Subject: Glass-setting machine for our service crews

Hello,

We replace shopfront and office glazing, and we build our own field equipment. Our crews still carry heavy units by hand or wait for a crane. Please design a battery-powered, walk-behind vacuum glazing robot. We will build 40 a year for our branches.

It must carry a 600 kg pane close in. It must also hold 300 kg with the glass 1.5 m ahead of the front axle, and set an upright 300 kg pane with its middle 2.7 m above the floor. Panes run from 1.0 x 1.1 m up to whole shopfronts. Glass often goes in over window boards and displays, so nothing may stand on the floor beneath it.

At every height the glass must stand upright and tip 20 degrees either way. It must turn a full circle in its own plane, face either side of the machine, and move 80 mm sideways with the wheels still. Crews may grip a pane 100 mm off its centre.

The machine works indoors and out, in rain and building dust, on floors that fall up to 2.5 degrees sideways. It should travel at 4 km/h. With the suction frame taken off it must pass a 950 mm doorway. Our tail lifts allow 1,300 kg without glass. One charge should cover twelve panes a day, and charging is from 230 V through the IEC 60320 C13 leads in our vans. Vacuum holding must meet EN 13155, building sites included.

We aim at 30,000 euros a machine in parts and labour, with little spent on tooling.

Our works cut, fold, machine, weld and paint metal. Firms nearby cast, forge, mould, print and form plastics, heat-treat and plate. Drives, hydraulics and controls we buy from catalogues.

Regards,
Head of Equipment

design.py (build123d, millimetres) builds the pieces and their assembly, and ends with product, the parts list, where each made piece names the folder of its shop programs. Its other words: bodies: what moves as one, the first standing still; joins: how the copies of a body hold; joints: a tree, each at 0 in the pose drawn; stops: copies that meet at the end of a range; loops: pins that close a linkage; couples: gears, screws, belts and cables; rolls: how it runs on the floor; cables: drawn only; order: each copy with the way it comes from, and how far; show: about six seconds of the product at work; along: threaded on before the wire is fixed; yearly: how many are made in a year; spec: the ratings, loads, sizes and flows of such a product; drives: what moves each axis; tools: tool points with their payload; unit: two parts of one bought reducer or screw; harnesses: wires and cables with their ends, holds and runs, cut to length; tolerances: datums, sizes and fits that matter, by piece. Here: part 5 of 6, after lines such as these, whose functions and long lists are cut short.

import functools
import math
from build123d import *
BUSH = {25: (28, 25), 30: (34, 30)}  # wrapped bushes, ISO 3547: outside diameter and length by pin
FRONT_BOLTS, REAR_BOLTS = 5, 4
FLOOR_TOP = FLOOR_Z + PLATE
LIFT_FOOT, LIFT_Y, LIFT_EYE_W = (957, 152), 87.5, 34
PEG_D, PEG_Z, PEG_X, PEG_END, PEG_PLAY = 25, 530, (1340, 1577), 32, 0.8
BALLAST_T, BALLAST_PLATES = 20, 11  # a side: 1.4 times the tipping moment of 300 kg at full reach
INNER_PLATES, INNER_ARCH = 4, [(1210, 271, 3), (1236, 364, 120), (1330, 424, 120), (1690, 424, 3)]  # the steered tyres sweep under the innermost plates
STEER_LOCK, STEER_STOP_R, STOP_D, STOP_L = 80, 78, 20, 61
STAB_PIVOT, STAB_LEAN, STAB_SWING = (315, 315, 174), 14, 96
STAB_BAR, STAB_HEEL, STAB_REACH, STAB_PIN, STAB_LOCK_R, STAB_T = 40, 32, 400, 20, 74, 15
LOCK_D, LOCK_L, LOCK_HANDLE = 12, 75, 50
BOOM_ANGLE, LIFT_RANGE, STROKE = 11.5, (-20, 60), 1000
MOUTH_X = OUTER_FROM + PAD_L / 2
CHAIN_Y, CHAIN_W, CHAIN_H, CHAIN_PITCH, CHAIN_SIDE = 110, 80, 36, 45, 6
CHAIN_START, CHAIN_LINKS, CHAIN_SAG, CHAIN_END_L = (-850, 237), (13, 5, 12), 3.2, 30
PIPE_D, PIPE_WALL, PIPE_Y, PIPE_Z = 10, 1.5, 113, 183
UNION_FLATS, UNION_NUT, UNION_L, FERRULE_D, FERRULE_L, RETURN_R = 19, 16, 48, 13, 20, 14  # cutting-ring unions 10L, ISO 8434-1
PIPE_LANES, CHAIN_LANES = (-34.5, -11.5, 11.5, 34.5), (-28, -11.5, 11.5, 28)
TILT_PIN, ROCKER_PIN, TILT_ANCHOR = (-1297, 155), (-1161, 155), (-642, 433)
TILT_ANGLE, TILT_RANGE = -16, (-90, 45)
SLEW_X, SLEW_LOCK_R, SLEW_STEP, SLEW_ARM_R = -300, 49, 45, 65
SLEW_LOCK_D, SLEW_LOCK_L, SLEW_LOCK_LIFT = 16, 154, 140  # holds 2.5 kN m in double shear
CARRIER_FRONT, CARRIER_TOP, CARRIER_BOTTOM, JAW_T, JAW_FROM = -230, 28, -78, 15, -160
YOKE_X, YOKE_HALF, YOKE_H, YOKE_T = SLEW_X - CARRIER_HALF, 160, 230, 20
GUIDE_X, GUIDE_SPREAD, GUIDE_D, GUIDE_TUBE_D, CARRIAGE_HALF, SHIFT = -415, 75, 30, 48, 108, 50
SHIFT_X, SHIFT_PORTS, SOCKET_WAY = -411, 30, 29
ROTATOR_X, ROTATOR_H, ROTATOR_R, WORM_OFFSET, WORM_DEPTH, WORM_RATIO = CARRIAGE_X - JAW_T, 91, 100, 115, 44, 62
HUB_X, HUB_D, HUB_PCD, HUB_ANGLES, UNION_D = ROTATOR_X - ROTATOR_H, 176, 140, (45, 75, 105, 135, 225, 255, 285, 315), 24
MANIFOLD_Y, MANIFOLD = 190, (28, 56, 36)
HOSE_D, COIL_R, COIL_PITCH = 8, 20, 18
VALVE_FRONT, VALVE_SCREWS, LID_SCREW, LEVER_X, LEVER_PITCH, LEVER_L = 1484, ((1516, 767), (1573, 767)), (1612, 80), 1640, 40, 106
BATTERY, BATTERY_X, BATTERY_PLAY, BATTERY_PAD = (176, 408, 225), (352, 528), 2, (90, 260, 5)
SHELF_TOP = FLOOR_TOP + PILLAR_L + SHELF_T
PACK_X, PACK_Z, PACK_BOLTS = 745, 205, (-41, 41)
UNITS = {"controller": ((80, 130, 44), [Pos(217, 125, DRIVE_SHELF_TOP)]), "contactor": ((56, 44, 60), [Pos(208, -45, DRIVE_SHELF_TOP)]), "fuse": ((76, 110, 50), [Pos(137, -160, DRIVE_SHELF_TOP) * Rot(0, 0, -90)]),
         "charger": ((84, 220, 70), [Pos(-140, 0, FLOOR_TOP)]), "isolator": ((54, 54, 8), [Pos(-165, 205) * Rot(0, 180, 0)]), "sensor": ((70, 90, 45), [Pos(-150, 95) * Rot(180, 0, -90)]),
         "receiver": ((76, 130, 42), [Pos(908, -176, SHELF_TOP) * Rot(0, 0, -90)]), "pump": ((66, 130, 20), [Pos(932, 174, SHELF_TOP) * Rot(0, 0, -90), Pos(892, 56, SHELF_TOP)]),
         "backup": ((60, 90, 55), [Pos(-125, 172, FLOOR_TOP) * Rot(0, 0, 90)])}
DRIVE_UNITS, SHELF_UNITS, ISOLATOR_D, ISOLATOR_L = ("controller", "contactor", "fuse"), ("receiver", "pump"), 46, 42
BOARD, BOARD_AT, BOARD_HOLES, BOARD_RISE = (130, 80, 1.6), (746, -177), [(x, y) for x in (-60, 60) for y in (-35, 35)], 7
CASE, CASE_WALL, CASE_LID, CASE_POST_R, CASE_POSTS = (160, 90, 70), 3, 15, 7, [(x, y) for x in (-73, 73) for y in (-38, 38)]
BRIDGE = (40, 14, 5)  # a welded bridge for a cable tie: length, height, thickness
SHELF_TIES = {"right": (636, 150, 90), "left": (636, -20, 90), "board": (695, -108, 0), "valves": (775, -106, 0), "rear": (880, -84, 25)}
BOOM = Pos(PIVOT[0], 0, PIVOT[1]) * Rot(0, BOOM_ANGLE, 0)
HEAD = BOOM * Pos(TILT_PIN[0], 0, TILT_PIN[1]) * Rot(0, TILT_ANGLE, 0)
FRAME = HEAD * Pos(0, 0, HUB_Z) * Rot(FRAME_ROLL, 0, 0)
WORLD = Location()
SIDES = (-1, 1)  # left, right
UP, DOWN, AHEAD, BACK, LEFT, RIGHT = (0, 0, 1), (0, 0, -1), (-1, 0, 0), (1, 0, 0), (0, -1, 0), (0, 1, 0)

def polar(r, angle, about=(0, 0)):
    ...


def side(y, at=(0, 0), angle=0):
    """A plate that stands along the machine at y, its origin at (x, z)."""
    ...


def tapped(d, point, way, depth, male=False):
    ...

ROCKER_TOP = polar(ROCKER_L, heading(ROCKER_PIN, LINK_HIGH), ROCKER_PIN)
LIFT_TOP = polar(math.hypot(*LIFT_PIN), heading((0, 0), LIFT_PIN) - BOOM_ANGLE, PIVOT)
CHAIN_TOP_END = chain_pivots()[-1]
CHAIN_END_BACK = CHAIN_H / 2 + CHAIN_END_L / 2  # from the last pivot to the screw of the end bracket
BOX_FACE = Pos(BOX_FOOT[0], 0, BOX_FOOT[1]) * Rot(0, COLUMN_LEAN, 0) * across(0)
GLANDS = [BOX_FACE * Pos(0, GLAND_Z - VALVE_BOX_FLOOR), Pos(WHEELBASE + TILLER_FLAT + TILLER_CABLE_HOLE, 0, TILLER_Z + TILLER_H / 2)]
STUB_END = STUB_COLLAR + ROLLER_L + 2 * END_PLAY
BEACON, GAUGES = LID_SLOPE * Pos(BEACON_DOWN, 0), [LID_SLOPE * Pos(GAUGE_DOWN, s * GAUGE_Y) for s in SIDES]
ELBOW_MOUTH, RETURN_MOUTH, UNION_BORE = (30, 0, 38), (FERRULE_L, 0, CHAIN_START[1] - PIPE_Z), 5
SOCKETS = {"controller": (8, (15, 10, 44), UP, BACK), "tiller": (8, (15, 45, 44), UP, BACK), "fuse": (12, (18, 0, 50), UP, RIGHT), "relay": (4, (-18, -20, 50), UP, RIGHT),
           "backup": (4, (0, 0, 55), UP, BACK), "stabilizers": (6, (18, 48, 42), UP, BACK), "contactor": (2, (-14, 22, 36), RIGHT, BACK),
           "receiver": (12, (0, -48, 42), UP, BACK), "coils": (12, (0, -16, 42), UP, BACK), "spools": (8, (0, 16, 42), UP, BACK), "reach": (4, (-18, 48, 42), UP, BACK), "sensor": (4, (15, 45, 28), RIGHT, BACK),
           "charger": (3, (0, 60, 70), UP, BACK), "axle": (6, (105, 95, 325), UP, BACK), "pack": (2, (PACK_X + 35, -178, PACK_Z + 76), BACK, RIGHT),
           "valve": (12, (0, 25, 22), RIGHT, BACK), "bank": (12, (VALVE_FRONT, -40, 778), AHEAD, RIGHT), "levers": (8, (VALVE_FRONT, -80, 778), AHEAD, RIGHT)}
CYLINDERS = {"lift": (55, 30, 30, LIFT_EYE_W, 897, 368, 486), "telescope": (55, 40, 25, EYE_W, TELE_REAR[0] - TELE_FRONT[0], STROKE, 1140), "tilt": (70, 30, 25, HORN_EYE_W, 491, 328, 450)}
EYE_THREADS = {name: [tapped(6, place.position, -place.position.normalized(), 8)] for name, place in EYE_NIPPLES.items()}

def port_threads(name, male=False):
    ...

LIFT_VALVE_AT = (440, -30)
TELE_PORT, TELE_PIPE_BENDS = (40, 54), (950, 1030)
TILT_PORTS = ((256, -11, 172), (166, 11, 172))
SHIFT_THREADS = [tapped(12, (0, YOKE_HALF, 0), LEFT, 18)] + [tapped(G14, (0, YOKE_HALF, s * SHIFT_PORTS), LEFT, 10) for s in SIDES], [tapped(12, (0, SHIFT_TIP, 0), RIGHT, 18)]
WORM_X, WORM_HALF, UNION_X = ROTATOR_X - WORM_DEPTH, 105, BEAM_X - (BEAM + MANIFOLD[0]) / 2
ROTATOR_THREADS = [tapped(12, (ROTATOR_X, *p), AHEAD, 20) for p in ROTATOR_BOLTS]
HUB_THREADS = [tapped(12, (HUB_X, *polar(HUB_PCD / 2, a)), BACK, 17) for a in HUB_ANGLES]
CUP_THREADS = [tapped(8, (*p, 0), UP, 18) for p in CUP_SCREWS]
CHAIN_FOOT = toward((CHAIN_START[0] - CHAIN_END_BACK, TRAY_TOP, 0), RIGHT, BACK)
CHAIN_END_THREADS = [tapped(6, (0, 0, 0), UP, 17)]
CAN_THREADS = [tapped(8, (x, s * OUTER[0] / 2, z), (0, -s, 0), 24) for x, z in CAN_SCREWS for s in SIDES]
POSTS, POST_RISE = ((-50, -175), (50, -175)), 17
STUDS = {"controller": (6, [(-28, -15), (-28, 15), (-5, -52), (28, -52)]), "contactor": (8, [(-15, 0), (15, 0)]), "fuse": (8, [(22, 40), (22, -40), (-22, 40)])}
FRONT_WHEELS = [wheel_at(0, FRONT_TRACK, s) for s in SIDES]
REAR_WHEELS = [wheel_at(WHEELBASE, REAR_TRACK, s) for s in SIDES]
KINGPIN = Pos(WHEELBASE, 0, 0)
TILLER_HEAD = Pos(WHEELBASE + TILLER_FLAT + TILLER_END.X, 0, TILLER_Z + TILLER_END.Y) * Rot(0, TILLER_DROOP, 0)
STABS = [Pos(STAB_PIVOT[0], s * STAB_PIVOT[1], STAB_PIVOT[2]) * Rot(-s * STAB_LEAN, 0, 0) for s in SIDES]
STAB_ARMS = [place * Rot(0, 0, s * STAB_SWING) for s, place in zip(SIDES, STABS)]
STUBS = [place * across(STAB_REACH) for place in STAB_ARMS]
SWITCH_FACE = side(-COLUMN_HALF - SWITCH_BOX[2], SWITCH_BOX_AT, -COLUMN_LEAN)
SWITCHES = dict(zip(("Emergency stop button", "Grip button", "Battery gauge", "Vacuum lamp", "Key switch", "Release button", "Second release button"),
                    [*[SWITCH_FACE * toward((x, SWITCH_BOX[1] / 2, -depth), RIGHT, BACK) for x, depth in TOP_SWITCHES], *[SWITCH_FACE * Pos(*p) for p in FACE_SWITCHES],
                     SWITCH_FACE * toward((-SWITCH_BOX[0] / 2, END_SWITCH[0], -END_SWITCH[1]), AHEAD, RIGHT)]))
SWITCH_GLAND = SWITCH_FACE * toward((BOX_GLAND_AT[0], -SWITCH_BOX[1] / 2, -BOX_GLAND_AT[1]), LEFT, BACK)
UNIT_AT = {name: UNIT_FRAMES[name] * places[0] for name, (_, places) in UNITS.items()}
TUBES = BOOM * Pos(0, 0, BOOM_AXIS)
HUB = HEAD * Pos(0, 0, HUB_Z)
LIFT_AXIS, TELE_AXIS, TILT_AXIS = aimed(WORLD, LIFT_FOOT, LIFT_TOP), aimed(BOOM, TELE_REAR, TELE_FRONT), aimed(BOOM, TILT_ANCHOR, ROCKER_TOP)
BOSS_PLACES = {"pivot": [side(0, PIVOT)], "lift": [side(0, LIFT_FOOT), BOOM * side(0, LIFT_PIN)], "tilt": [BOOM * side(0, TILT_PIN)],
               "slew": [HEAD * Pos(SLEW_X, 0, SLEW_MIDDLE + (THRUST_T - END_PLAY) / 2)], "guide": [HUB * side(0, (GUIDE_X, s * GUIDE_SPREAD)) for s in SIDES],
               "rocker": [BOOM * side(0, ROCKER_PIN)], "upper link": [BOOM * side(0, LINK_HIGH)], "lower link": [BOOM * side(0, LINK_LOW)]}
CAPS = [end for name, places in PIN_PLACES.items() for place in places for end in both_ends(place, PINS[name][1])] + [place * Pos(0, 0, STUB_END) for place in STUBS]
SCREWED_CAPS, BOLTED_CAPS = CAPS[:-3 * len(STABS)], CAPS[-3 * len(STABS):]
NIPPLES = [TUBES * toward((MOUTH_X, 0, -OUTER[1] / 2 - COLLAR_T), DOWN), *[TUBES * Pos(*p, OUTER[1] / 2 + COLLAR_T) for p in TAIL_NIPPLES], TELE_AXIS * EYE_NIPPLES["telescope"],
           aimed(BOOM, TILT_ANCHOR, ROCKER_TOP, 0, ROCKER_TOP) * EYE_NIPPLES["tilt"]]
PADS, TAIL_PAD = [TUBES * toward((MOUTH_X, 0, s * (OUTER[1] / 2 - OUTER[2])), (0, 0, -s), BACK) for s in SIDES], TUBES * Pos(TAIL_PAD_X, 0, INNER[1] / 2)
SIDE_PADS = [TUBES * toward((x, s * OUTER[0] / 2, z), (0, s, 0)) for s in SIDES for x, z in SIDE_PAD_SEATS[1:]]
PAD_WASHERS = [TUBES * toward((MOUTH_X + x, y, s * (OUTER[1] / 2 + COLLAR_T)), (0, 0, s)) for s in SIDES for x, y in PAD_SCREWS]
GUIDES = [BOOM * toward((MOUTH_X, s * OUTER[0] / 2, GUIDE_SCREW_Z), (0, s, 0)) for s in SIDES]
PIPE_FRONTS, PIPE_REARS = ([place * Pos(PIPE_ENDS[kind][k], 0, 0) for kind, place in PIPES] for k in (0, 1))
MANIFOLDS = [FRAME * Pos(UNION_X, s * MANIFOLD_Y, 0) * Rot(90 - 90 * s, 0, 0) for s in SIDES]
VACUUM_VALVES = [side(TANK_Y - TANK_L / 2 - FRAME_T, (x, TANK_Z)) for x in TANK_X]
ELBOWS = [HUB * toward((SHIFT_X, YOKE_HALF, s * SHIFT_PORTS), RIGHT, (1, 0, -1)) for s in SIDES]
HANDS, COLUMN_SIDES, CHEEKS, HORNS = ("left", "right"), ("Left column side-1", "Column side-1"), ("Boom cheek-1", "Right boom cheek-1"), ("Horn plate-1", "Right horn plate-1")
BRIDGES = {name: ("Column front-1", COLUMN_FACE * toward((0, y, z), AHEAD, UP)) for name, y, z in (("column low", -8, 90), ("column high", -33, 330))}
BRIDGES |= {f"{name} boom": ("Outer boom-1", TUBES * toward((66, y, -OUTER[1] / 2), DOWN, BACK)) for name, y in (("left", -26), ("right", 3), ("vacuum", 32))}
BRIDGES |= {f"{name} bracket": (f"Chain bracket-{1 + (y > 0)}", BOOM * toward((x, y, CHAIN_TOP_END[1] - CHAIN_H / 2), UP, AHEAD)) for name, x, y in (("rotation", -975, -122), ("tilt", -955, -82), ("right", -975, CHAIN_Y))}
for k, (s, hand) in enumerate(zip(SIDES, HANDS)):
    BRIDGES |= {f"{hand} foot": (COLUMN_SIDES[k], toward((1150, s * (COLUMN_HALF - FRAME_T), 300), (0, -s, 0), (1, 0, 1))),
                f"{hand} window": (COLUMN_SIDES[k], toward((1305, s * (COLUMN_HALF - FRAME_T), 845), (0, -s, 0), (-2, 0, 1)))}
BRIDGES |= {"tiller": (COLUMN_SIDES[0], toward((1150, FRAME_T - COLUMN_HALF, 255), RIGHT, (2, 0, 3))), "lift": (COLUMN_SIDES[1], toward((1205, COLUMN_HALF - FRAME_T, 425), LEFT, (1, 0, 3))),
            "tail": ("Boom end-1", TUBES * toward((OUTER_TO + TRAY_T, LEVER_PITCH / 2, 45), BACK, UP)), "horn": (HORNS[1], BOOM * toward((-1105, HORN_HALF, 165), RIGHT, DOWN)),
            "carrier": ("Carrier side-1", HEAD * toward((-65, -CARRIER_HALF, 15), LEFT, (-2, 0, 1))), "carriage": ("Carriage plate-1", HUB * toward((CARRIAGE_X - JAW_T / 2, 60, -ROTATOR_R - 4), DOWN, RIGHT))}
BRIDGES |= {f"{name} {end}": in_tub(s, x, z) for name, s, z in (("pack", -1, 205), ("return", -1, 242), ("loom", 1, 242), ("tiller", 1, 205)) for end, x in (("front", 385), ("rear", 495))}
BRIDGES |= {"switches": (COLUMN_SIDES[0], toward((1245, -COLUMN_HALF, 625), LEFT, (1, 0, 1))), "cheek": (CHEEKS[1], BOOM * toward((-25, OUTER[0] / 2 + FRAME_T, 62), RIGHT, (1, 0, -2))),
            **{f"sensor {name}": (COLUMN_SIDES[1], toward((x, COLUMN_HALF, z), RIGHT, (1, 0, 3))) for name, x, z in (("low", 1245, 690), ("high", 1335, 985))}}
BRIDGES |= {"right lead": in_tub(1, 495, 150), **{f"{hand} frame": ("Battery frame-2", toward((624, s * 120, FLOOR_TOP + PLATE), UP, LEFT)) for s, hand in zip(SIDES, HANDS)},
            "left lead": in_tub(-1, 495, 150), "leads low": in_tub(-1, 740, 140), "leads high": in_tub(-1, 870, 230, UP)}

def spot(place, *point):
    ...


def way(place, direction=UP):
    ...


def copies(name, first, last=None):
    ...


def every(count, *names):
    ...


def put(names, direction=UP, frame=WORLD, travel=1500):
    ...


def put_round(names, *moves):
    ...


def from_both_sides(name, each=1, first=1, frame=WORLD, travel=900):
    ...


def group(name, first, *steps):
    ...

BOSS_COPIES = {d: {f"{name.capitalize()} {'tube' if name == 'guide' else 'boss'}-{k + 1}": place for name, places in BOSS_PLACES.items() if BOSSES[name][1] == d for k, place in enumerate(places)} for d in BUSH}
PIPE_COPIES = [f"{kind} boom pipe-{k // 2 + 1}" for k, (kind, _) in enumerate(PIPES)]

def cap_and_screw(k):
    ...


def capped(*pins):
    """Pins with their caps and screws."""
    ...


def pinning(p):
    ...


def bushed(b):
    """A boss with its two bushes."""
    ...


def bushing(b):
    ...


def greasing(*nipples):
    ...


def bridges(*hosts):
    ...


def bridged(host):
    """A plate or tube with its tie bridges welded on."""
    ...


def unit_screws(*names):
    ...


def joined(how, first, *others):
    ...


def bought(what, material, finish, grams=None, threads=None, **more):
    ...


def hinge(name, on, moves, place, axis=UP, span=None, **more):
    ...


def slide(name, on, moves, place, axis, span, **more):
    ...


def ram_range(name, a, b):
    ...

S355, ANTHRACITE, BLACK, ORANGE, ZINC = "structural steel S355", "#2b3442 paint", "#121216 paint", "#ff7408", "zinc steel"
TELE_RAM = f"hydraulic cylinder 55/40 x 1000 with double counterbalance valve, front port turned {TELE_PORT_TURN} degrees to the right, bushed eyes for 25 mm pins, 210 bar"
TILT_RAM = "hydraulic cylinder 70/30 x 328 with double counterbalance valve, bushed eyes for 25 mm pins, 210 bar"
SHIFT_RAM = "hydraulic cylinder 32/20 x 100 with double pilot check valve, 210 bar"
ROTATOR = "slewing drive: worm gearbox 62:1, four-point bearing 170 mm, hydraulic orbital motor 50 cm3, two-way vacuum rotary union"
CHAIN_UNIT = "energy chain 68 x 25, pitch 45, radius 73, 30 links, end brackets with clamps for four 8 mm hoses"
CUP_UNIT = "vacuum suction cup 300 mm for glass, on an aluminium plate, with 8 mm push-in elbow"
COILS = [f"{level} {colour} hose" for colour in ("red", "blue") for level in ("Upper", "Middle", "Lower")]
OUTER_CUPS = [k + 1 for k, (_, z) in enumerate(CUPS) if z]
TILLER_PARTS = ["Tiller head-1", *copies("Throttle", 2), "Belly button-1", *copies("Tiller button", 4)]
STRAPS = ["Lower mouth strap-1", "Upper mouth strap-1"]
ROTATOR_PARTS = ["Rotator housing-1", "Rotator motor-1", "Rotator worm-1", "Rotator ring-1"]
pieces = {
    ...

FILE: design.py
    "Telescope valve": bought(TELE_RAM, "steel", ZINC, 1300, port_threads("telescope", True)),
    "Tilt cylinder barrel": bought(TILT_RAM, "steel", BLACK, 5100, port_threads("tilt")),
    "Tilt cylinder rod": bought(TILT_RAM, "steel, hard chromed", "chrome", 3300, EYE_THREADS["tilt"]),
    "Tilt valve": bought(TILT_RAM, "steel", ZINC, 1600, port_threads("tilt", True)),
    "Shift cylinder barrel": bought(SHIFT_RAM, "steel", BLACK, 1300, SHIFT_THREADS[0]),
    "Shift cylinder rod": bought(SHIFT_RAM, "steel, hard chromed", "chrome", 520, SHIFT_THREADS[1]),
    "Rotator housing": bought(ROTATOR, "ductile iron", BLACK, 9500, ROTATOR_THREADS),
    "Rotator ring": bought(ROTATOR, "steel", BLACK, 7500, HUB_THREADS),
    "Rotator worm": bought(ROTATOR, "steel", "steel", 2500),
    "Rotator motor": bought(ROTATOR, "cast iron", BLACK, 4800),
    "Document tube": bought("weatherproof document tube 86 x 290 with screw cap", "HDPE", "black plastic", 450, CAN_THREADS),
    "Energy chain": bought(CHAIN_UNIT, "PA6-GF30", "black plastic", 980, [tapped(6, CHAIN_FOOT.position, RIGHT, 17)]),
    "Chain pivots": bought(CHAIN_UNIT, "PA6", "#e8c820 plastic", 45),
    "Chain end": bought(CHAIN_UNIT, "PA6-GF30", "black plastic", 80, CHAIN_END_THREADS),
    "Cup back": bought(CUP_UNIT, "aluminium", BLACK, 1900, CUP_THREADS),
    "Suction cup": bought(CUP_UNIT, "rubber EPDM", "black rubber", 800),
    "Vacuum manifold": bought("push-in manifold, four 8 mm ports", "aluminium", "aluminium", 130),
    **{name: bought(f"coiled PU hose 8 x 5, {name.split()[1]}, cut for the {name.split()[0].lower()} cup", "TPU", "#e0202c plastic" if "red" in name else "#1f55e0 plastic", 60, flexible=True) for name in COILS},
    "Glass": bought("insulating glass unit 1210 x 1575 x 40", "glass", "clear", prop=True),
    "Pane edge": bought("insulating glass unit 1210 x 1575 x 40", "rubber", "black rubber", prop=True),
}

bodies = {
    "chassis": ["Floor-1"],
    **{f"{hand} front wheel": [f"Half shaft-{k}", f"Front tyre-{k}", f"Front rim-{k}", *copies("Wheel bolt", FRONT_BOLTS * (k - 1) + 1, FRONT_BOLTS * k)] for k, hand in enumerate(HANDS, 1)},
    "steering": ["Kingpin-1", "Rear axle-1", *copies("Kingpin bearing cone", 2), *copies("Kingpin seal", 2), *copies("Wheel bearing inner ring", 4), *copies("Bearing spacer", 2), *copies("Lock nut", 3), "Kingpin washer-1", "Key-1",
                 *copies("Axle washer", 2), "Nut cap-1", "Tiller hub-1", *copies("Tiller tab", 2), *copies("Tiller bolt", 4), "Tiller-1", "Cable gland-2", *TILLER_PARTS, *copies("Tiller screw", 2)],
    **{f"{hand} rear wheel": [f"Rear hub-{k}", f"Rear tyre-{k}", f"Rear rim-{k}", *copies("Wheel bearing outer ring", 2 * k - 1, 2 * k),
                              *copies("Wheel bolt", 2 * FRONT_BOLTS + REAR_BOLTS * (k - 1) + 1, 2 * FRONT_BOLTS + REAR_BOLTS * k)] for k, hand in enumerate(HANDS, 1)},
    **{f"{hand} stabilizer": [f"Stabilizer arm-{k}", f"Roller stub-{k}", *cap_and_screw(len(CAPS) - 2 + k)] for k, hand in enumerate(HANDS, 1)},
    **{f"{hand} roller": [f"Roller-{k}"] for k, hand in enumerate(HANDS, 1)},
    **{f"{hand} lock": [f"Lock pin-{k}"] for k, hand in enumerate(HANDS, 1)},
    "slew lock": ["Slew lock pin-1"],
    # Pins float between their caps; each is listed with one of its two links
    "lift barrels": [*copies("Lift cylinder barrel", 2), *copies("Lift eye bush", 2), "Lift valve-1", *capped("Lift pin-1")],
    "lift rods": [*copies("Lift cylinder rod", 2), *copies("Lift rod end", 2), *copies("Lift eye bush", 3, 4), *capped("Lift pin-2")],
    "boom": ["Outer boom-1", *bridges("Outer boom", "Boom end", *CHEEKS), *CHEEKS, *copies("Mouth plate", 2), "Boom end-1", *copies("Cylinder lug", 2), *copies("Chain tray", 2), *bushed("Lift boss-2"), *STRAPS,
             *every(2, "Wear pad", "Pad shim", "Pad frame", "Guide pad", "Guide disc", "Guide screw", "Guide nut", "Energy chain", "Chain pivots", "Chain screw", "Telescope eye bush"), *PIPE_COPIES, *every(8, "Return union", "Pipe union"),
             *every(4, "Pad screw", "Pad washer", "Tube screw", "Pipe saddle", "Pipe clamp", "Clamp screw", "Grease nipple", "Nipple cap"), "Document tube-1", "Telescope cylinder barrel-1", "Telescope valve-1",
             *copies("Side pad", len(SIDE_PADS)), "Boom sensor-1", *unit_screws("sensor"), *capped("Boom pin-1", "Short pin-1")],
    "inner boom": ["Inner boom-1", *bridges(*HORNS, "Chain bracket"), "Wear puck-1", *copies("Side puck", 2), *HORNS, "Wire anchor-1", *bushed("Tilt boss-1"), *copies("Chain bracket", 2), *copies("Chain end", 2),
                   "Inner boom end-1", "Tail pad-1", "Tail shim-1", "Tail keeper-1", "Tail pad screw-1", *copies("Puck shim", 3), *copies("Chain screw", 3, 4), "Telescope cylinder rod-1", *copies("Telescope eye bush", 3, 4),
                   *capped(*copies("Horn pin", 3))],
    "tilt barrel": ["Tilt cylinder barrel-1", "Tilt valve-1", *copies("Tilt eye bush", 3, 4)],

    "tilt rod": ["Tilt cylinder rod-1", *copies("Tilt eye bush", 2), "Grease nipple-5", "Nipple cap-5"],
    "rocker": [*copies("Rocker plate", 2), *bushed("Rocker boss-1"), *capped("Short pin-2", "Short pin-3")],
    "link": [*copies("Link plate", 2), *bushed("Upper link boss-1"), *bushed("Lower link boss-1")],
    "carrier": [*copies("Carrier side", 2), *bridges("Carrier side"), "Carrier web-1", "Rear carrier web-1", *copies("Slew lug", 2), "Thrust washer-1", *capped("Wrist pin-1", "Wrist pin-2", "Link pin-1")],
    "yoke": ["Yoke back-1", *copies("Port elbow", 2), *bushed("Slew boss-1"), *copies("Index plate", 2), *copies("Yoke end", 2), "Shift cylinder barrel-1", "Shift bolt-2", *capped(*copies("Guide rod", 2))],
    "carriage": ["Carriage plate-1", *bridges("Carriage plate"), *bushed("Guide tube-1"), *bushed("Guide tube-2"), "Shift lug-1", "Shift cylinder rod-1", "Shift bolt-1", "Rotator housing-1", "Rotator motor-1", *copies("Rotator screw", 4)],
    "worm": ["Rotator worm-1"],
    "cup frame": ["Rotator ring-1", "Hub plate-1", *copies("Hub bolt", 8), "Crossbeam-1", *copies("Beam sleeve", 2), *copies("Middle sleeve", 2), *copies("Cup bar", 2), *copies("Cup sleeve", 4),
                  *every(6, "Weld nut", "Clamp lever", "Cup mount", "Cup back", "Suction cup", "Rivet nut", "Stop screw"), *copies("Cup screw", 24), *copies("Beam plug", 2),
                  *copies("Bar plug", 4), *copies("Vacuum manifold", 2), *copies("Manifold screw", 4), *[f"{name}-1" for name in COILS], *copies("Glass", 2), "Pane edge-1"],
}

# The earth stud is stud-welded; all other welds are MAG. Wrapped bushes are sold oversize and drawn as pressed in. Hood lugs and mudguards are bonded with methacrylate.
joins = [
    *joined("weld", "Floor-1", "Left tub side-1", "Right tub side-1", "Nose plate-1", *copies("Spine", 2), "Wheel arch-1", "Left column side-1", "Column side-1", *copies("Battery frame", 2), *copies("Pillar", 6), "Earth stud-1"),
    *joined("weld", "Bulkhead-1", "Floor-1", "Left tub side-1", "Right tub side-1", *COLUMN_SIDES, *copies("Tub gusset", 2)),
    *[[f"Tub gusset-{k}", f"Spine-{k}", "weld"] for k in (1, 2)],
    *joined("weld", "Cross member-1", "Floor-1", "Battery frame-1", "Drive shelf-1", *copies("Tub doubler", 2)), *joined("weld", "Floor-1", *copies("Tub doubler", 2)),
    *joined("weld", "Inner boom-1", "Inner boom end-1", "Tail keeper-1"), ["Inlet cap-1", "Nose plate-1", "snap"], ["Nut cap-1", "Lock nut-3", "press"],
    *[[f"Bolt cap-{k}", f"Stabilizer bolt-{k}", "press"] for k in range(1, len(BOLTED_CAPS) + 1)],
    *[j for k, wall in enumerate(("Left tub side-1", "Right tub side-1"), 1) for j in joined("weld", wall, "Nose plate-1", "Drive shelf-1", "Cross member-1", f"Tub doubler-{k}", f"Tub gusset-{k}", f"Spine-{k}",
                                                                                         f"Upper stabilizer plate-{k}", f"Lower stabilizer plate-{k}", f"Stabilizer gusset-{k}")],
    *[j for column in COLUMN_SIDES for j in joined("weld", column, "Column front-1", "Column back-1", "Pivot boss-1", "Lift boss-1", "Deck-1")],
    *joined("weld", "Deck-1", "Tail plate-1", "Kingpin housing-1", *copies("Stop peg", 2)),
    *joined("weld", "Wheel arch-1", "Kingpin housing-1", "Tail plate-1"),
    ["Kingpin-1", "Rear axle-1", "weld"], *joined("weld", "Tiller hub-1", *copies("Tiller tab", 2)), ["Outer boom-1", "Boom end-1", "weld"], ["Carriage plate-1", "Shift lug-1", "weld"], ["Hub plate-1", "Crossbeam-1", "weld"],
    *[j for k in (1, 2) for j in (
        *joined("weld", f"Spine-{k}", "Wheel arch-1", "Tail plate-1", "Deck-1", f"Ballast key-{k}"),
        *joined("weld", f"Stabilizer gusset-{k}", f"Upper stabilizer plate-{k}", f"Lower stabilizer plate-{k}"),
        *joined("weld", f"Stabilizer arm-{k}", f"Roller stub-{k}"),
        *joined("weld", f"Tank shell-{k}", *copies("Tank end", 2 * k - 1, 2 * k)),
        *joined("weld", "Outer boom-1", CHEEKS[k - 1], f"Mouth plate-{k}", STRAPS[k - 1], f"Cylinder lug-{k}", f"Chain tray-{k}"),
        *joined("weld", STRAPS[k - 1], *copies("Mouth plate", 2)),
        *joined("weld", CHEEKS[k - 1], "Lift boss-2"),
        *joined("weld", HORNS[k - 1], "Inner boom-1", "Tilt boss-1", f"Chain bracket-{k}"),
        *joined("weld", f"Rocker plate-{k}", "Rocker boss-1"),
        *joined("weld", f"Link plate-{k}", "Upper link boss-1", "Lower link boss-1"),
        *joined("weld", f"Carrier side-{k}", "Carrier web-1", "Rear carrier web-1", *copies("Slew lug", 2)),
        *joined("weld", f"Slew lug-{k}", "Carrier web-1", "Rear carrier web-1"),
        *joined("weld", f"Index plate-{k}", "Slew boss-1", "Yoke back-1"),
        *joined("weld", f"Yoke end-{k}", "Yoke back-1"),
        *joined("weld", f"Guide tube-{k}", "Carriage plate-1"),
        *joined("weld", f"Middle sleeve-{k}", f"Beam sleeve-{k}", f"Cup bar-{k}", f"Cup mount-{3 * k - 1}"),
        *joined("press", f"Kingpin bearing cup-{k}", "Kingpin housing-1"),
        *joined("press", f"Rear hub-{k}", *copies("Wheel bearing outer ring", 2 * k - 1, 2 * k)),
        *joined("crimp", "Crossbeam-1", f"Rivet nut-{k}"),
        *joined("crimp", f"Cup bar-{k}", *copies("Rivet nut", 2 * k + 1, 2 * k + 2)),
        *joined("press", f"Beam plug-{k}", "Crossbeam-1"),
        *joined("press", f"Cup bar-{k}", *copies("Bar plug", 2 * k - 1, 2 * k)))],
    *[j for k, cup in enumerate(OUTER_CUPS, 1) for j in joined("weld", f"Cup sleeve-{k}", f"Cup mount-{cup}", f"Weld nut-{k + 2}")],
    *[[f"Beam sleeve-{k}", f"Weld nut-{k}", "weld"] for k in (1, 2)],
    *[j for d in BUSH for b in BOSS_COPIES[d] for j in joined("press", *bushed(b))],
    *[[f"Linch pin-{k + 1}", f"Ballast peg-{k // 2 + 1}", "clamp"] for k in range(4)],
    *[j for k in range(4) for j in joined("clamp", f"Pipe clamp-{k + 1}", *PIPE_COPIES[4 * (k // 2):][:4])],
    *[j for k, pipe in enumerate(PIPE_COPIES, 1) for j in joined("crimp", pipe, f"Return union-{k}", f"Pipe union-{k}")],  # each nut swages its cutting ring into the pipe
    *[[f"Nipple cap-{k}", f"Grease nipple-{k}", "snap"] for k in range(1, len(NIPPLES) + 1)],
    *[[host, f"Tie bridge-{k}", "weld"] for k, (host, _) in enumerate(BRIDGES.values(), 1)],
    *joined("weld", "Valve box-1", *copies("Valve box side", 2)),
    *joined("weld", "Switch box-1", "Switch box front-1", "Switch box rear-1"),
    ["Battery bar-1", "Battery pad-1", "glue"], ["Switch box back-1", "Switch box gasket-1", "glue"],
    *[[battery, "Floor-1", "rests"] for battery in copies("Battery", 2)],  # inside their frame and under their bar
    *joined("glue", "Hood-1", "Left mudguard-1", "Right mudguard-1", *copies("Hood lug", 4)),
    # The coiled hoses are held by the collets of push-in fittings
    *[j for k, name in enumerate(COILS) for j in joined("press", f"{name}-1", f"Vacuum manifold-{k // 3 + 1}", f"Cup back-{(k + 3 * (k % 3 == 1)) % 6 + 1}")],
]

joints = [
    *[hinge(f"{hand} drive", "chassis", f"{hand} front wheel", Pos(place.position), LEFT) for hand, place in zip(HANDS, FRONT_WHEELS)],
    hinge("steer", "chassis", "steering", KINGPIN * Pos(0, 0, PEG_Z), UP, (-STEER_LOCK, STEER_LOCK), holds_by="hand"),
    *[hinge(f"{hand} rear wheel", "steering", f"{hand} rear wheel", Pos(place.position), LEFT) for hand, place in zip(HANDS, REAR_WHEELS)],
    *[j for k, (s, hand) in enumerate(zip(SIDES, HANDS)) for j in (
        slide(f"{hand} lock", "chassis", f"{hand} lock", STAB_ARMS[k] * Pos(STAB_LOCK_R, 0, 0), UP, (0, LOCK_L + 2), loose=True),
        hinge(f"{hand} stabilizer", "chassis", f"{hand} stabilizer", STABS[k], (0, 0, -s), (0, STAB_SWING + 0.5), after={f"{hand} lock": LOCK_L + 2}, holds_by=[f"Lock pin-{k + 1}", f"Stabilizer arm-{k + 1}"]),
        hinge(f"{hand} roller", f"{hand} stabilizer", f"{hand} roller", STUBS[k] * Pos(0, 0, STUB_END / 2)))],
    hinge("lift", "chassis", "boom", BOOM, RIGHT, [a - BOOM_ANGLE for a in LIFT_RANGE]),
    hinge("lift foot", "chassis", "lift barrels", LIFT_AXIS, RIGHT),
    slide("lift stroke", "lift barrels", "lift rods", LIFT_AXIS * Pos(CYLINDERS["lift"][6], 0, 0), BACK, ram_range("lift", LIFT_FOOT, LIFT_TOP)),
    slide("telescope", "boom", "inner boom", TUBES * Pos(MOUTH_X, 0, 0), AHEAD, (0, STROKE)),
    hinge("tilt", "inner boom", "carrier", HEAD, RIGHT, [a - TILT_ANGLE for a in TILT_RANGE]),
    hinge("rocker", "inner boom", "rocker", BOSS_PLACES["rocker"][0]),
    hinge("link", "rocker", "link", BOSS_PLACES["upper link"][0]),
    hinge("tilt anchor", "inner boom", "tilt barrel", BOOM * side(0, TILT_ANCHOR)),
    slide("tilt stroke", "tilt barrel", "tilt rod", TILT_AXIS * Pos(CYLINDERS["tilt"][6], 0, 0), BACK, ram_range("tilt", TILT_ANCHOR, ROCKER_TOP)),
    slide("slew lock", "carrier", "slew lock", HEAD * Pos(SLEW_X + SLEW_LOCK_R, 0, CARRIER_TOP), UP, (0, SLEW_LOCK_LIFT), loose=True),  # comes out only with its button pressed
    hinge("slew", "carrier", "yoke", BOSS_PLACES["slew"][0], UP, (-90, 90), after={"slew lock": SLEW_LOCK_LIFT}, holds_by=["Slew lock pin-1", "Index plate-1"]),
    slide("side shift", "yoke", "carriage", HUB * Pos(GUIDE_X, 0, GUIDE_SPREAD), RIGHT, (-SHIFT, SHIFT)),
    hinge("rotation", "carriage", "cup frame", FRAME * Pos(WORM_X, 0, 0), BACK, (-180, 180)),  # the rated whole turn; nothing stops it there, as the vacuum crosses by a rotary union
    hinge("worm", "carriage", "worm", HUB * Pos(WORM_X, 0, WORM_OFFSET), RIGHT),
]

order = [
    {"put": ["Floor-1"]},
    *map(bridged, dict(BRIDGES.values())),
    group("column", "@Column side-1", put("Column back-1", LEFT), put("@Column front-1", LEFT), put("@Left column side-1", LEFT), put(["Pivot boss-1", "Lift boss-1"], LEFT)),
    put("@column"), put("Wheel arch-1", BACK), *from_both_sides("Spine"), put("Tail plate-1", BACK), put("Deck-1", BACK), put("Kingpin housing-1"), put(copies("Stop peg", 2)), *from_both_sides("Ballast key"),
    put("Battery frame-1"), put("@Battery frame-2"), put(copies("Pillar", 6)), put("Bulkhead-1"), put("Earth stud-1"), put("Nose plate-1"), *[put(f"Tub gusset-{k}", (*polar(1, s * 45), 0)) for k, s in enumerate(SIDES, 1)],
    put("@Left tub side-1", LEFT), put("@Right tub side-1", RIGHT), put("Cross member-1"), *[put_round(f"@Tub doubler-{k}", (0, -s * 20, 0), (0, 0, 600)) for k, s in enumerate(SIDES, 1)], put("Drive shelf-1"),
    *from_both_sides("Lower stabilizer plate"), *[put(f"Stabilizer gusset-{k}", (0, s, 0), place) for k, (s, place) in enumerate(zip(SIDES, STABS), 1)], *from_both_sides("Upper stabilizer plate"),
    *bushing("Pivot boss-1"), *bushing("Lift boss-1"),
    *[put_round(f"{name}-{k}", (0, -s * 50, 0), (0, 0, 600)) for k, s in enumerate(SIDES, 1) for name in ("Stabilizer sensor", "Sensor nut")],
    put([*copies("Lift cylinder barrel", 2), "Lift valve-1", *copies("Lift cylinder rod", 2), *copies("Lift rod end", 2), *copies("Lift eye bush", 4)]), *pinning("Lift pin-1"),
    put(["Transaxle-1", *copies("Half shaft", 2)]), put(copies("Axle bolt", 4), DOWN),
    put(["Kingpin bearing cup-1", "Kingpin bearing cone-1"], DOWN), put(["Kingpin bearing cup-2", "Kingpin bearing cone-2"]), put("Kingpin seal-1", DOWN), put("Kingpin seal-2"),
    group("kingpin", "Kingpin-1", put("Rear axle-1", LEFT)), put("@kingpin", DOWN), put("Key-1", LEFT, travel=30),
    group("tiller", "Tiller hub-1", put(copies("Tiller tab", 2), BACK), put("Tiller-1", BACK), *from_both_sides("Tiller bolt", 2), put(TILLER_PARTS, BACK, TILLER_HEAD), *from_both_sides("Tiller screw")),
    put("@tiller"), put("Kingpin washer-1"), put("Lock nut-3"), put("Nut cap-1"),
    put_round("Cable gland-1", way(GLANDS[0], (0, 0, 20)), (0, -600, 0)), put("Cable gland-2"),
    *[step for k, (s, hand) in enumerate(zip(SIDES, HANDS), 1) for step in (
        group(f"{hand} hub", f"Rear hub-{k}", put([f"Wheel bearing outer ring-{2 * k - 1}", f"Wheel bearing inner ring-{2 * k - 1}"], (0, -s, 0)), put(f"Bearing spacer-{k}", (0, s, 0)),
              put([f"Wheel bearing outer ring-{2 * k}", f"Wheel bearing inner ring-{2 * k}"], (0, s, 0))),
        *[put(names, (0, s, 0)) for names in (f"@{hand} hub", f"Axle washer-{k}", f"Lock nut-{k}", [f"Rear rim-{k}", f"Rear tyre-{k}"], bodies[f"{hand} rear wheel"][-REAR_BOLTS:],
                                              [f"Front rim-{k}", f"Front tyre-{k}"], bodies[f"{hand} front wheel"][-FRONT_BOLTS:])],
        group(f"{hand} stabilizer", f"Stabilizer arm-{k}", *[put(name, UP, STUBS[k - 1]) for name in (f"Roller stub-{k}", f"Roller-{k}", *bodies[f"{hand} stabilizer"][2:])]),
        put(f"@{hand} stabilizer", BACK, STAB_ARMS[k - 1]), *pinning(f"Stabilizer pin-{k}"), put(f"Lock pin-{k}", UP, STABS[k - 1]),
        group(f"tank {k}", f"Tank shell-{k}", *from_both_sides("Tank end", first=2 * k - 1), put(f"Tank plug-{k}", RIGHT), put(f"Vacuum valve-{k}", LEFT)))],
    *map(put, ("Charger-1", "Alarm battery-1", "Traction controller-1", "Contactor-1", "Fuse box-1", unit_screws("charger", "backup", *DRIVE_UNITS))),
    *[put(names, AHEAD) for names in ("Inlet cap-1", "Battery isolator-1", unit_screws("isolator"))],
    put("Power pack-1"), put(copies("Pack bolt", 2), DOWN), put("Battery-1"), put("Battery-2"), group("battery bar", "Battery bar-1", put("Battery pad-1", DOWN)), put("@battery bar"), put(copies("Shelf screw", 2)),
    group("valve box", "Valve box-1", *from_both_sides("Valve box side")), put_round("@valve box", (10, 0, 0), (0, -600, 0)),
    put_round(copies("Valve box bolt", 4), way(BOX_FACE, (0, 0, 20)), (120, 0, 0), (0, 0, 600)), put(["Valve bank-1", *copies("Valve lever", 5)]), *from_both_sides("Valve bolt", 2),
    group("case", "Board case-1", put("Vacuum board-1"), put(copies("Board screw", len(BOARD_HOLES))), put("Case gland-1", AHEAD), put_round("Case gland nut-1", (8, 0, 0), (0, 0, 100))),
    group("shelf", "Shelf-1", put("@case"), put(copies("Case screw", len(CASE_POSTS)), DOWN), put("@tank 1"), put("@tank 2"), put(copies("Tank screw", 8), DOWN),
          *map(put, ("Radio receiver-1", *copies("Vacuum pump", 2), unit_screws(*SHELF_UNITS)))),
    put("@shelf"), put(copies("Shelf screw", 3, 6)),
    group("lid", "Valve box lid-1", put([*copies("Vacuum gauge", 2), "Alarm beacon-1"], UP, BEACON), put(copies("Panel nut", len(SWITCHES) + 1, len(SWITCHES) + 3), DOWN, BEACON, 50)),
    group("switch box", "Switch box-1", put("Switch box front-1", AHEAD, SWITCH_FACE), put("Switch box rear-1", BACK, SWITCH_FACE), put("Box gland-1", UP, SWITCH_GLAND),
          put_round("Gland nut-1", way(SWITCH_GLAND, (0, 0, -10)), (0, 100, 0)),
          *[step for k, (name, place) in enumerate(SWITCHES.items(), 1) for step in (put(f"{name}-1", UP, place), put(f"Panel nut-{k}", DOWN, place, 36))], put(copies("Switch box spacer", 3), RIGHT),
          put("Switch box gasket-1", RIGHT), put("Switch box back-1", RIGHT)),
    put(copies("Ballast peg", 2), LEFT), *[put(f"{name}-{k + 1}", LEFT if k < count else RIGHT) for name, count in (("Inner ballast plate", INNER_PLATES), ("Ballast plate", BALLAST_PLATES - INNER_PLATES)) for k in range(2 * count)],
    *from_both_sides("Peg washer"), *from_both_sides("Peg washer", first=3), *[put([f"Linch pin-{k}", f"Linch ring-{k}"]) for k in range(1, 5)],
    group("inner boom", "Inner boom-1", put("Horn plate-1", LEFT), put(f"@{HORNS[1]}", RIGHT), put("Tilt boss-1", LEFT), *from_both_sides("@Chain bracket"), *bushing("Tilt boss-1"),
          put("Inner boom end-1", BACK, BOOM), *[put(names, UP, BOOM) for names in ("Tail keeper-1", "Tail pad screw-1", "Tail shim-1", "Tail pad-1")], put("Puck shim-1", DOWN, BOOM), put("Wear puck-1", DOWN, BOOM),
          *from_both_sides("Puck shim", first=2), *from_both_sides("Side puck"), put("Wire anchor-1", RIGHT)),
    *[group(f"pipe {k}", pipe, put(f"Return union-{k}", AHEAD, BOOM), put(f"Pipe union-{k}", BACK, BOOM)) for k, pipe in enumerate(PIPE_COPIES, 1)],
    *[group(f"pad {k}", f"Pad frame-{k}", put(f"Pad shim-{k}", UP, place), put(f"Wear pad-{k}", UP, place)) for k, place in enumerate(PADS, 1)],
    group("boom", "@Outer boom-1", put(CHEEKS[0], LEFT), put(f"@{CHEEKS[1]}", RIGHT), put("Lift boss-2", LEFT), *from_both_sides("Mouth plate"), put(copies("Cylinder lug", 2), UP, BOOM), put("@Boom end-1", BACK, BOOM),
          put(STRAPS[0], DOWN, BOOM), put(STRAPS[1], UP, BOOM), *from_both_sides("Chain tray"), *bushing("Lift boss-2"),
          *[put_round(names, way(BOOM, (0, 0, -30)), (0, s * 200, 0)) for k, s in enumerate(SIDES)
            for names in (copies("Pipe saddle", 2 * k + 1, 2 * k + 2), [f"@pipe {4 * k + n}" for n in range(1, 5)], copies("Pipe clamp", 2 * k + 1, 2 * k + 2))], put(copies("Clamp screw", 4), DOWN, BOOM),
          *[put_round(f"{name}-{k}", way(place, (0, 0, -30)), way(BOOM, (-100, 0, 0))) for name in ("Guide disc", "Guide pad") for k, place in enumerate(GUIDES, 1)],
          *[put_round(f"Side pad-{k}", way(place, (0, 0, -30)), way(BOOM, (-200, 0, 0))) for k, place in enumerate(SIDE_PADS, 1)],
          *[put(name, AHEAD, BOOM) for name in ("@inner boom", "@pad 1", "@pad 2")],
          *[put(copies(name, k, k + 1), UP, PAD_WASHERS[k]) for name in ("Pad washer", "Pad screw") for k in (1, 3)], *greasing(1, 2, 3),
          *from_both_sides("Guide screw"), *from_both_sides("Guide nut"), put(["Telescope cylinder barrel-1", "Telescope valve-1", "Telescope cylinder rod-1", *copies("Telescope eye bush", 4)], UP, BOOM),
          *pinning("Short pin-1"), *pinning("Horn pin-1"), *greasing(4),
          *[put([f"Energy chain-{k}", f"Chain pivots-{k}", f"Chain end-{k}"], (0, s, 0)) for k, s in enumerate(SIDES, 1)], put(copies("Chain screw", 2), DOWN, BOOM), put(copies("Chain screw", 3, 4), DOWN, BOOM, 24),
          put("Document tube-1", DOWN, BOOM), *from_both_sides("Tube screw", 2), put("Boom sensor-1", RIGHT), put(unit_screws("sensor"), RIGHT)),
    put("@boom"), *pinning("Boom pin-1"), *pinning("Lift pin-2"),
    group("rocker", "Rocker boss-1", *from_both_sides("Rocker plate"), *bushing("Rocker boss-1")), put("@rocker", UP, BOOM), *pinning("Horn pin-2"),
    group("carrier", "Carrier web-1", put("@Carrier side-1", LEFT), put("Carrier side-2", RIGHT), put(copies("Slew lug", 2), AHEAD, HEAD), put("Rear carrier web-1", BACK, HEAD)),
    put("@carrier", AHEAD, HEAD), *pinning("Wrist pin-1"),
    group("link", "Link plate-1", put(["Upper link boss-1", "Lower link boss-1"], RIGHT), put("Link plate-2", RIGHT), *bushing("Upper link boss-1"), *bushing("Lower link boss-1")),
    put("@link", AHEAD, BOOM), *pinning("Short pin-2"), *pinning("Link pin-1"),
    put(["Tilt cylinder barrel-1", "Tilt valve-1", "Tilt cylinder rod-1", *copies("Tilt eye bush", 4)], UP, BOOM), *pinning("Horn pin-3"), *pinning("Short pin-3"), *greasing(5),
    group("carriage", "@Carriage plate-1", put(copies("Guide tube", 2), BACK, HEAD), put("Shift lug-1", BACK, HEAD), *bushing("Guide tube-1"), *bushing("Guide tube-2"), put(ROTATOR_PARTS, AHEAD, HEAD),
          put(copies("Rotator screw", 4), BACK, HEAD), put(["Shift cylinder barrel-1", "Shift cylinder rod-1"], BACK, HEAD), put("Shift bolt-1", LEFT)),
    group("yoke", "Slew boss-1", put("Index plate-1", UP, HEAD), put("Index plate-2", DOWN, HEAD), put("Yoke back-1", AHEAD, HEAD), put(copies("Yoke end", 2), AHEAD, HEAD), *bushing("Slew boss-1"),
          put("@carriage", AHEAD, HEAD), *pinning("Guide rod-1"), *pinning("Guide rod-2"), put("Shift bolt-2", RIGHT), put(copies("Port elbow", 2), RIGHT)),
    put("Thrust washer-1", AHEAD, HEAD), put("@yoke", AHEAD, HEAD), *pinning("Wrist pin-2"), put("Slew lock pin-1", UP, HEAD),
    group("crossbeam", "Crossbeam-1", put("Hub plate-1", BACK, FRAME), put(copies("Vacuum manifold", 2), AHEAD, FRAME), put(copies("Manifold screw", 4), AHEAD, FRAME)),
    put("@crossbeam", AHEAD, FRAME), put(copies("Hub bolt", 8), AHEAD, FRAME),
    *[group(f"cup slider {k}", f"Cup sleeve-{k}", put(f"Cup mount-{cup}", AHEAD, FRAME), put(f"Weld nut-{k + 2}", BACK, FRAME)) for k, cup in enumerate(OUTER_CUPS, 1)],
    *[step for k, (s, hand) in enumerate(zip(SIDES, HANDS), 1) for step in (
        group(f"{hand} bar", f"Middle sleeve-{k}", put(f"Beam sleeve-{k}", BACK, FRAME), put(f"Weld nut-{k}", UP, FRAME), put(f"Cup mount-{3 * k - 1}", AHEAD, FRAME), put(f"Cup bar-{k}", UP, FRAME),
              put(f"@cup slider {2 * k - 1}", UP, FRAME), put(f"@cup slider {2 * k}", DOWN, FRAME), put(copies("Clamp lever", 2 * k + 1, 2 * k + 2), BACK, FRAME),
              *[put(copies(name, 2 * k + 1, 2 * k + 2), LEFT, FRAME) for name in ("Rivet nut", "Stop screw")], put(f"Bar plug-{2 * k - 1}", DOWN, FRAME), put(f"Bar plug-{2 * k}", UP, FRAME)),
        put(f"@{hand} bar", (0, s, 0), FRAME), put(f"Clamp lever-{k}", UP, FRAME, 60), put(f"Rivet nut-{k}", BACK, FRAME), put(f"Stop screw-{k}", BACK, FRAME), put(f"Beam plug-{k}", (0, s, 0), FRAME))],
    *[put([f"Cup back-{k}", f"Suction cup-{k}"], AHEAD, FRAME) for k in range(1, 7)], put(copies("Cup screw", 24), BACK, FRAME, 180),
    *[{"put": [f"{name}-1"], "in_place": "threaded"} for name in COILS],
    put("Case lid-1", travel=300), put(copies("Case lid screw", len(CASE_POSTS)), travel=300),
    put_round("@lid", (0, 0, 110), (25, 0, 0), (0, -600, 0)), put_round(copies("Lid screw", 2), (0, 0, 30), (0, -600, 0)), put("@switch box", LEFT), put(copies("Switch box screw", 3), LEFT),
    group("hood", "Hood-1", put("Left mudguard-1", (0, -0.8, 0.6)), put("Right mudguard-1", (0, 0.8, 0.6)), put(copies("Hood lug", 4), DOWN)), put_round("@hood", (0, 0, 200), (-2200, 0, 0)), *from_both_sides("Hood screw", 2, travel=30),
    put([*copies("Glass", 2), "Pane edge-1"], AHEAD, FRAME),
]


# Supply rails, from two 12 V 120 Ah batteries in series. All lie behind the 125 A fuse and the isolator in the nose:
#   BAT 24 V: main contactor, then traction controller (50 A; transaxle motor, brake and encoder) and power pack (83 A in bursts, 110 A at the relief valve)
#   CTRL 24 V, fuse 5 A, 2.6 A at most: key switch and emergency stop in series give RUN, which feeds the contactor's coil (0.5), the controller's logic and brake (1), the valve relay's coil (0.1)
#     and the receiver's logic (0.3); grip or release and the battery gauge take 0.7
#   VALVE 24 V, fuse 15 A, 10 A at most, through the valve relay in the fuse box: the valve driver's outputs, five coils and the dump valve of 1.5 A each and the power pack's relay of 1
#   VAC1 and VAC2 24 V, a 5 A fuse each, ahead of key and stop: one circuit's pump (2.1 A), vacuum switches and watch relay
#   WATCH 24 V, fuse 2 A: charges the alarm battery, whose BACKUP outlasts any fuse, lead or the isolator by ten hours of alarm
#   CHG 24 V, fuse 15 A: charger, 12 A; the mains end in its sealed case, whose earth has a lead to the chassis
# While it has mains, the charger pulls INHIBIT to GND: the traction controller then stays off and leaves the brake on (EN 1175).
# A vacuum valve that is latched on grip passes BACKUP on as GRIPPED. That gives SAFE (green lamp, valve driver) while both watch relays hold, and ALARM (beacon) when vacuum or supply fails;
# with the cups released all is quiet and the boom is free.
# The valve driver in the radio receiver works the load out from lift pressure, boom length and boom angle, and reads both stabilizers. It sounds the beacon by WARN, and refuses oil by radio or by lever:
#   on overload, to any spool that is set to raise the moment or lift the pane; over the folded chart alone, lowering stays free
#   with GRIPPED but no SAFE, or without BACKUP or a sensor's current, only to lifting and running out, so that the pane can be set down
# With no supply at all, the knob on the lift valve lets the boom down.
# The tiller head reaches the traction controller by a 7-core cable. The grip button latches the vacuum valves; release takes RUN and two buttons, one in each lead of the coils.

def stop_at(frame, point, word, direction, **more):
    return {**more, "at": spot(frame, *point), word: way(frame, Vector(direction).normalized())}


def end(on, by, frame, point, out, **more):
    return stop_at(frame, point, "out", out, on=on, by=by, **more)


def port(on, frame, point, out):
    return end(on, "fitting", frame, point, out)


def plug(on, name, frame=WORLD, **more):
    pins, at, out, row = SOCKETS[name]
    return end(on, f"Deutsch {pins}", frame, at, out, row=way(frame, row), **more)


def fork(frame, point, along):
    return stop_at(frame, point, "along", along)


def tie(name, d):
    return stop_at(BRIDGES[name][1], (0, 0, BRIDGE[1] + d / 2), "along", BACK, tie=f"Tie bridge-{list(BRIDGES).index(name) + 1}")


def shelf_tie(name, d):
    x, y, angle = SHELF_TIES[name]
    return stop_at(WORLD, (x, y, SHELF_TOP + d / 2), "along", polar(1, angle), tie="Shelf-1")


def lug(on, name, k, out, stacked=0):
    d, points = STUDS[name]
    return end(on, f"ring M{d}", UNIT_AT[name], (*points[k], UNITS[name][0][2] + stacked), out, row=list(UP))


def post(battery, k, out, stacked=0):
    return end(f"Battery-{battery}", "ring M8", Pos(BATTERY_X[battery - 1], 0, FLOOR_TOP), (*POSTS[k], BATTERY[2] + POST_RISE + stacked), out, row=list(UP))


def led(frame, *points):
    return [spot(frame, *p) for p in points]


def sleeved(*via):
    return {"via": list(via), "cover": "sleeve"}


def hose(a, b, colour=None, d=HOSE_D):
    """Oil hoses are DN 4, or DN 6 at the power pack, for 250 bar."""
    return {"kind": f"PU hose {d}x{d * 5 / 8:g} {colour}" if colour else "hydraulic hose black", "d": d, "from": a, "to": b}


def multicore(a, b, nets, mm2, d, amps, kind="cable", skip=0):
    colours = ("white", "brown", "green", "yellow", "grey", "pink", "blue", "red", "black", "violet", "orange", "turquoise")
    return {"kind": f"{len(nets)}x{mm2} {kind}", "d": d, "from": a, "to": b, "cores": [[net, str(k), str(k + skip), colour, amps] for k, (net, colour) in enumerate(zip(nets, colours), 1)]}


def harness(name, stops, runs, **contents):
    """Each span of the runs takes the next of the harness's free lengths."""
    lengths = iter(FREE_LENGTHS.get(name, ()))
    runs = [run if isinstance(run, dict) else {"via": run} for run in runs]
    runs = [run | {"via": [x for stop in run["via"][:-1] for x in ([stop, next(lengths, 0)] if isinstance(stop, str) else [stop])] + run["via"][-1:]} for run in runs]
    return {"name": name, "after": f"{COILS[-1]}-1", "ends": {k: v for k, v in stops.items() if "along" not in v}, "holds": {k: v for k, v in stops.items() if "along" in v}, "runs": runs, **contents}


FREE_LENGTHS = {
    "Battery link": [56],
    "Battery lead": [121],
    "Isolator lead": [290],
    "Bus lead": [380],
    "Contactor lead": [75],
    "Controller lead": [102],
    "Pack lead": [360, 114, 270],
    "Pack return": [145],
    "Controller return": [190, 114, 430],
    "Earth lead": [150],
    "Motor lead 1": [112],
    "Motor lead 2": [109],
    "Control loom": [105, 115, 350, 155, 120, 65, 265, 140, 235, 105, 255, 115, 260, 180, 125, 85, 115, 125, 205, 555, 175, 75, 155, 112, 103, 112, 156, 265, 395, 111,
                     135, 195, 505, 320, 225, 80, 435, 97, 138, 126, 126, 130, 98, 88, 101, 155, 158, 205, 125, 205, 50, 110, 200, 128, 215, 205],
    "Stabilizer leads": [210, 235, 250, 230, 210, 255, 180, 305],
    "Tiller cable": [300, 115, 590, 330, 555, 245, 795],
    "Oil supply": [126, 126, 245, 575, 103, 106],
    "Lift hoses": [87, 91, 485, 330, 64, 64],
    "Left boom hoses": [140, 140, 120, 120, 73, 565, 310, 78, 126, 290, 78, 126],
    "Right boom hoses": [120, 120, 140, 140, 73, 565, 325, 172, 69, 69, 300, 126, 78],
    "Vacuum lines": [260, 140, 395, 250, 470, 310, 126, 78],
    "Red pump hose": [435],
    "Red hub hose": [155],
    "Blue pump hose": [200],
    "Blue hub hose": [155],
    "Tilt hoses": [79, 1415, 125, 51, 1415, 125, 365, 66, 156],
    "Rotation hoses": [79, 1415, 145, 51, 1415, 145, 500, 590, 74, 74],
    "Hanging hoses": [51, 1415, 150, 79, 1415, 145, 51, 1415, 145, 79, 1415, 150, 325, 1060, 245, 170, 155, 95, 150],
}
PAIR_D, QUAD_D = 16.6, 20
BEFORE_BATTERIES, BEFORE_SHELF = "Pack bolt-2", "Valve bolt-4"  # the power pack is connected while it lies open
CIRCUITS = ("red", "blue")
SECTIONS = ("rotation", "tilt", "lift", "telescope", "shift")
LANES = dict(zip(("rotation A", "rotation B", "tilt A", "tilt B", "shift A", "shift B", "red", "blue"), (s * PIPE_Y + lane for s in SIDES for lane in PIPE_LANES)))


def pair(what):
    return CIRCUITS if what == "vacuum" else (f"{what} A", f"{what} B")


def bank_ports(*sections):
    return {f"bank {line}": port("Valve bank-1", WORLD, (VALVE_FRONT, (SECTIONS.index(what) - 2) * LEVER_PITCH, z), AHEAD) for what in sections for line, z in zip(pair(what), (815, 839))}


def pipe_port(line, front=False):
    k = list(LANES).index(line)
    return port(f"Return union-{k + 1}", PIPE_FRONTS[k], RETURN_MOUTH, BACK) if front else port(f"Pipe union-{k + 1}", PIPE_REARS[k], (UNION_L, 0, 0), BACK)


def lane(what):
    return sum(LANES[line] for line in pair(what)) / 2

def tail_loop(what, start):
    """A pair of hoses turns under the boom's tail and meets its pipes."""
    stops = {what: fork(BOOM, (200, lane(what), PIPE_Z - 20), (3, 0, -2))} | {line: pipe_port(line) for line in pair(what)}
    return stops, [[start, *led(BOOM, (180, 0.7 * lane(what), 48), (232, 0.95 * lane(what), 105)), what], *[[what, line] for line in pair(what)]]


def boom_hoses(s, hand, *sections):
    lines = [line for what in sections for line in pair(what)]
    stops = bank_ports(*sections) | {"box": fork(WORLD, (1372, s * 14, 827), BACK), "column": tie(f"{hand} window", QUAD_D), "boom": tie(f"{hand} boom", QUAD_D)}
    runs = [*[[f"bank {line}", "box"] for line in lines], ["box", "column", *led(WORLD, (1212, s * 14, 990), (1262, s * 14, 1130)), *led(BOOM, (-30, s * 15 - 11, 70)), "boom"]]
    for what in sections:
        if what == "telescope":
            stops |= {"tail": tie("tail", PAIR_D), what: fork(TELE_AXIS, (-25, 0, TELE_PORT[1] - 6), (3, 0, 1))}
            stops |= {line: port("Telescope valve-1", TELE_AXIS, (TELE_PORT[0], k * 11, TELE_PORT[1]), AHEAD) for k, line in zip(SIDES, pair(what))}
            runs += [["boom", *led(BOOM, (170, 14, 62), (238, 18, 92)), "tail", *led(BOOM, (250, 10, 305)), what], *[[what, line] for line in pair(what)]]
        else:
            more_stops, more_runs = tail_loop(what, "boom")
            stops, runs = stops | more_stops, runs + more_runs
    return harness(f"{hand.capitalize()} boom hoses", stops, runs, cables=[hose(f"bank {line}", line) for line in lines])


def oil_supply():
    stops = {"pack": fork(WORLD, (930, 0, 236), BACK), "foot": tie("right foot", 23), "box": fork(WORLD, (1385, 12, 786), BACK)}
    for s, oil in zip(SIDES, "PT"):
        stops |= {oil: port("Power pack-1", WORLD, (PACK_X + 65, s * 16, PACK_Z + 25), BACK), f"bank {oil}": port("Valve bank-1", WORLD, (VALVE_FRONT, 20 + s * 16, 780), AHEAD)}
    runs = [["P", "pack"], ["T", "pack"], ["pack", "foot", *led(WORLD, (1250, 12, 480), (1300, 12, 700)), "box"], ["box", "bank P"], ["box", "bank T"]]
    return harness("Oil supply", stops, runs, cables=[hose(oil, f"bank {oil}", d=11.5) for oil in "PT"], after=BEFORE_SHELF)


def lift_hoses():
    stops = bank_ports("lift") | {"box": fork(WORLD, (1400, 0, 815), (5, 0, 1)), "column": tie("lift", PAIR_D), "valve": fork(LIFT_AXIS, (440, 14, LIFT_VALVE_AT[1] - 55), (1, 0, 1))}
    stops |= {line: port("Lift valve-1", LIFT_AXIS, (460, 14 + s * 11, LIFT_VALVE_AT[1]), DOWN) for s, line in zip(SIDES, pair("lift"))}
    runs = [*[[f"bank {line}", "box"] for line in pair("lift")], ["box", *led(WORLD, (1275, 10, 720)), "column", *led(WORLD, (1150, 12, 372), (1095, 14, 450)), "valve"], *[["valve", line] for line in pair("lift")]]
    return harness("Lift hoses", stops, runs, cables=[hose(f"bank {line}", line) for line in pair("lift")])


def vacuum_hoses():
    stops, runs = tail_loop("vacuum", "boom")
    stops |= {"tanks": fork(WORLD, (930, -40, 470), (3, 1, 0)), "low": tie("column low", PAIR_D), "high": tie("column high", PAIR_D), "boom": tie("vacuum boom", PAIR_D)}
    stops |= {f"{colour} valve": port(f"Vacuum valve-{k + 1}", VACUUM_VALVES[k], (20, 25, 48), RIGHT) for k, colour in enumerate(CIRCUITS)}
    runs = [["red valve", *led(WORLD, (780, -60, 478)), "tanks"], ["blue valve", "tanks"], ["tanks", *led(WORLD, (1100, -10, 490)), "low", "high", *led(WORLD, (1232, -36, 1020), (1285, -5, 1120)), *led(BOOM, (-20, 30, 66)), "boom"], *runs]
    short = []
    for k, (s, colour) in enumerate(zip(SIDES, CIRCUITS)):
        short += [harness(f"{colour.capitalize()} pump hose", {"pump": port(f"Vacuum pump-{k + 1}", UNITS["pump"][1][k], (0, -40, 95), UP), "valve": port(f"Vacuum valve-{k + 1}", VACUUM_VALVES[k], (-20, 25, 48), RIGHT)},
                          [["pump", "valve"]], cables=[hose("pump", "valve", colour)]),
                  harness(f"{colour.capitalize()} hub hose", {"union": port("Rotator ring-1", FRAME, (UNION_X, s * UNION_D / 2, 0), (0, s, 0)), "manifold": port(f"Vacuum manifold-{k + 1}", MANIFOLDS[k], (0, -MANIFOLD[1] / 2, 0), LEFT)},
                          [["union", "manifold"]], cables=[hose("union", "manifold", colour)])]
    return [harness("Vacuum lines", stops, runs, cables=[hose(f"{colour} valve", colour, colour) for colour in CIRCUITS]), *short]


def chained(bridge, d, *whats):
    """Hoses from the front ends of their pipes through an energy chain to a tie on the chain's bracket."""
    stops, runs, cables = {"bracket": tie(f"{bridge} bracket", d)}, [], []
    for line in (line for what in whats for line in pair(what)):
        k, lane_number = divmod(list(LANES).index(line), len(CHAIN_LANES))
        stops |= {f"{line} pipe": pipe_port(line, True) | {"after": "Clamp screw-4"}}
        for word, piece, (x, z) in (("fixed", "Energy chain", CHAIN_START), ("moving", "Chain end", CHAIN_TOP_END)):
            stops[f"{line} {word}"] = stop_at(BOOM, (x - CHAIN_END_BACK, SIDES[k] * CHAIN_Y + CHAIN_LANES[lane_number], z), "along", BACK, by=f"{piece}-{k + 1}")
        runs += [[f"{line} pipe", f"{line} fixed"], {"via": [f"{line} fixed", f"{line} moving"], "chain": True}, [f"{line} moving", "bracket"]]
        cables.append(hose(f"{line} pipe", line, line if line in CIRCUITS else None))
    return stops, runs, cables


def tilt_hoses():
    stops, runs, cables = chained("tilt", PAIR_D, "tilt")
    x, _, z = TILT_PORTS[0]
    stops |= {"top": fork(TILT_AXIS, (x + 60, 0, z - 14), (2, 0, -1))} | {line: port("Tilt valve-1", TILT_AXIS, mouth, BACK) for mouth, line in zip(TILT_PORTS, pair("tilt"))}
    return harness("Tilt hoses", stops, [*runs, sleeved("bracket", *led(BOOM, (-1062, -66, 450), (-1025, -22, 565)), "top"), *[["top", line] for line in pair("tilt")]], cables=cables)


def rotation_hoses():
    stops, runs, cables = chained("rotation", PAIR_D, "rotation")
    top = WORM_OFFSET + 48
    stops |= {"carrier": tie("carrier", PAIR_D), "motor": fork(HUB, (WORM_X + 30, -158, top + 60), (1, 0, 0.7))}
    stops |= {line: port("Rotator motor-1", HUB, (WORM_X, s * 12 - 158, top), UP) for s, line in zip(SIDES, pair("rotation"))}
    return harness("Rotation hoses", stops, [*runs, sleeved("bracket", *led(BOOM, (-1130, -110, 330), (-1260, -110, 165)), "carrier", *led(HEAD, (-260, -200, 150)), "motor"),
                                             *[["motor", line] for line in pair("rotation")]], cables=cables)


def hanging_hoses():
    stops, runs, cables = chained("right", QUAD_D, "shift", "vacuum")
    stops |= {"horn": tie("horn", QUAD_D), "head": tie("carriage", QUAD_D), "side": fork(HUB, (SHIFT_X + 70, YOKE_HALF + 22, -115), (0, 1, 3))}
    stops |= {colour: port("Rotator housing-1", HUB, (WORM_X + 14, 96, z), RIGHT) for z, colour in zip((-28, -50), CIRCUITS)}
    stops |= {line: port(f"Port elbow-{k + 1}", ELBOWS[k], ELBOW_MOUTH, BACK) for k, line in enumerate(pair("shift"))}
    runs += [sleeved("bracket", *led(BOOM, (-1090, 110, 345), (-1122, 92, 270)), "horn", *led(WORLD, (265, 65, 1320), (165, 55, 1220), (40, 30, 1160), (-130, -10, 1140), (-290, -50, 1195)), "head"),
             ["head", "side"], *[["head", colour] for colour in CIRCUITS], *[["side", line] for line in pair("shift")]]
    return harness("Hanging hoses", stops, runs, cables=cables)
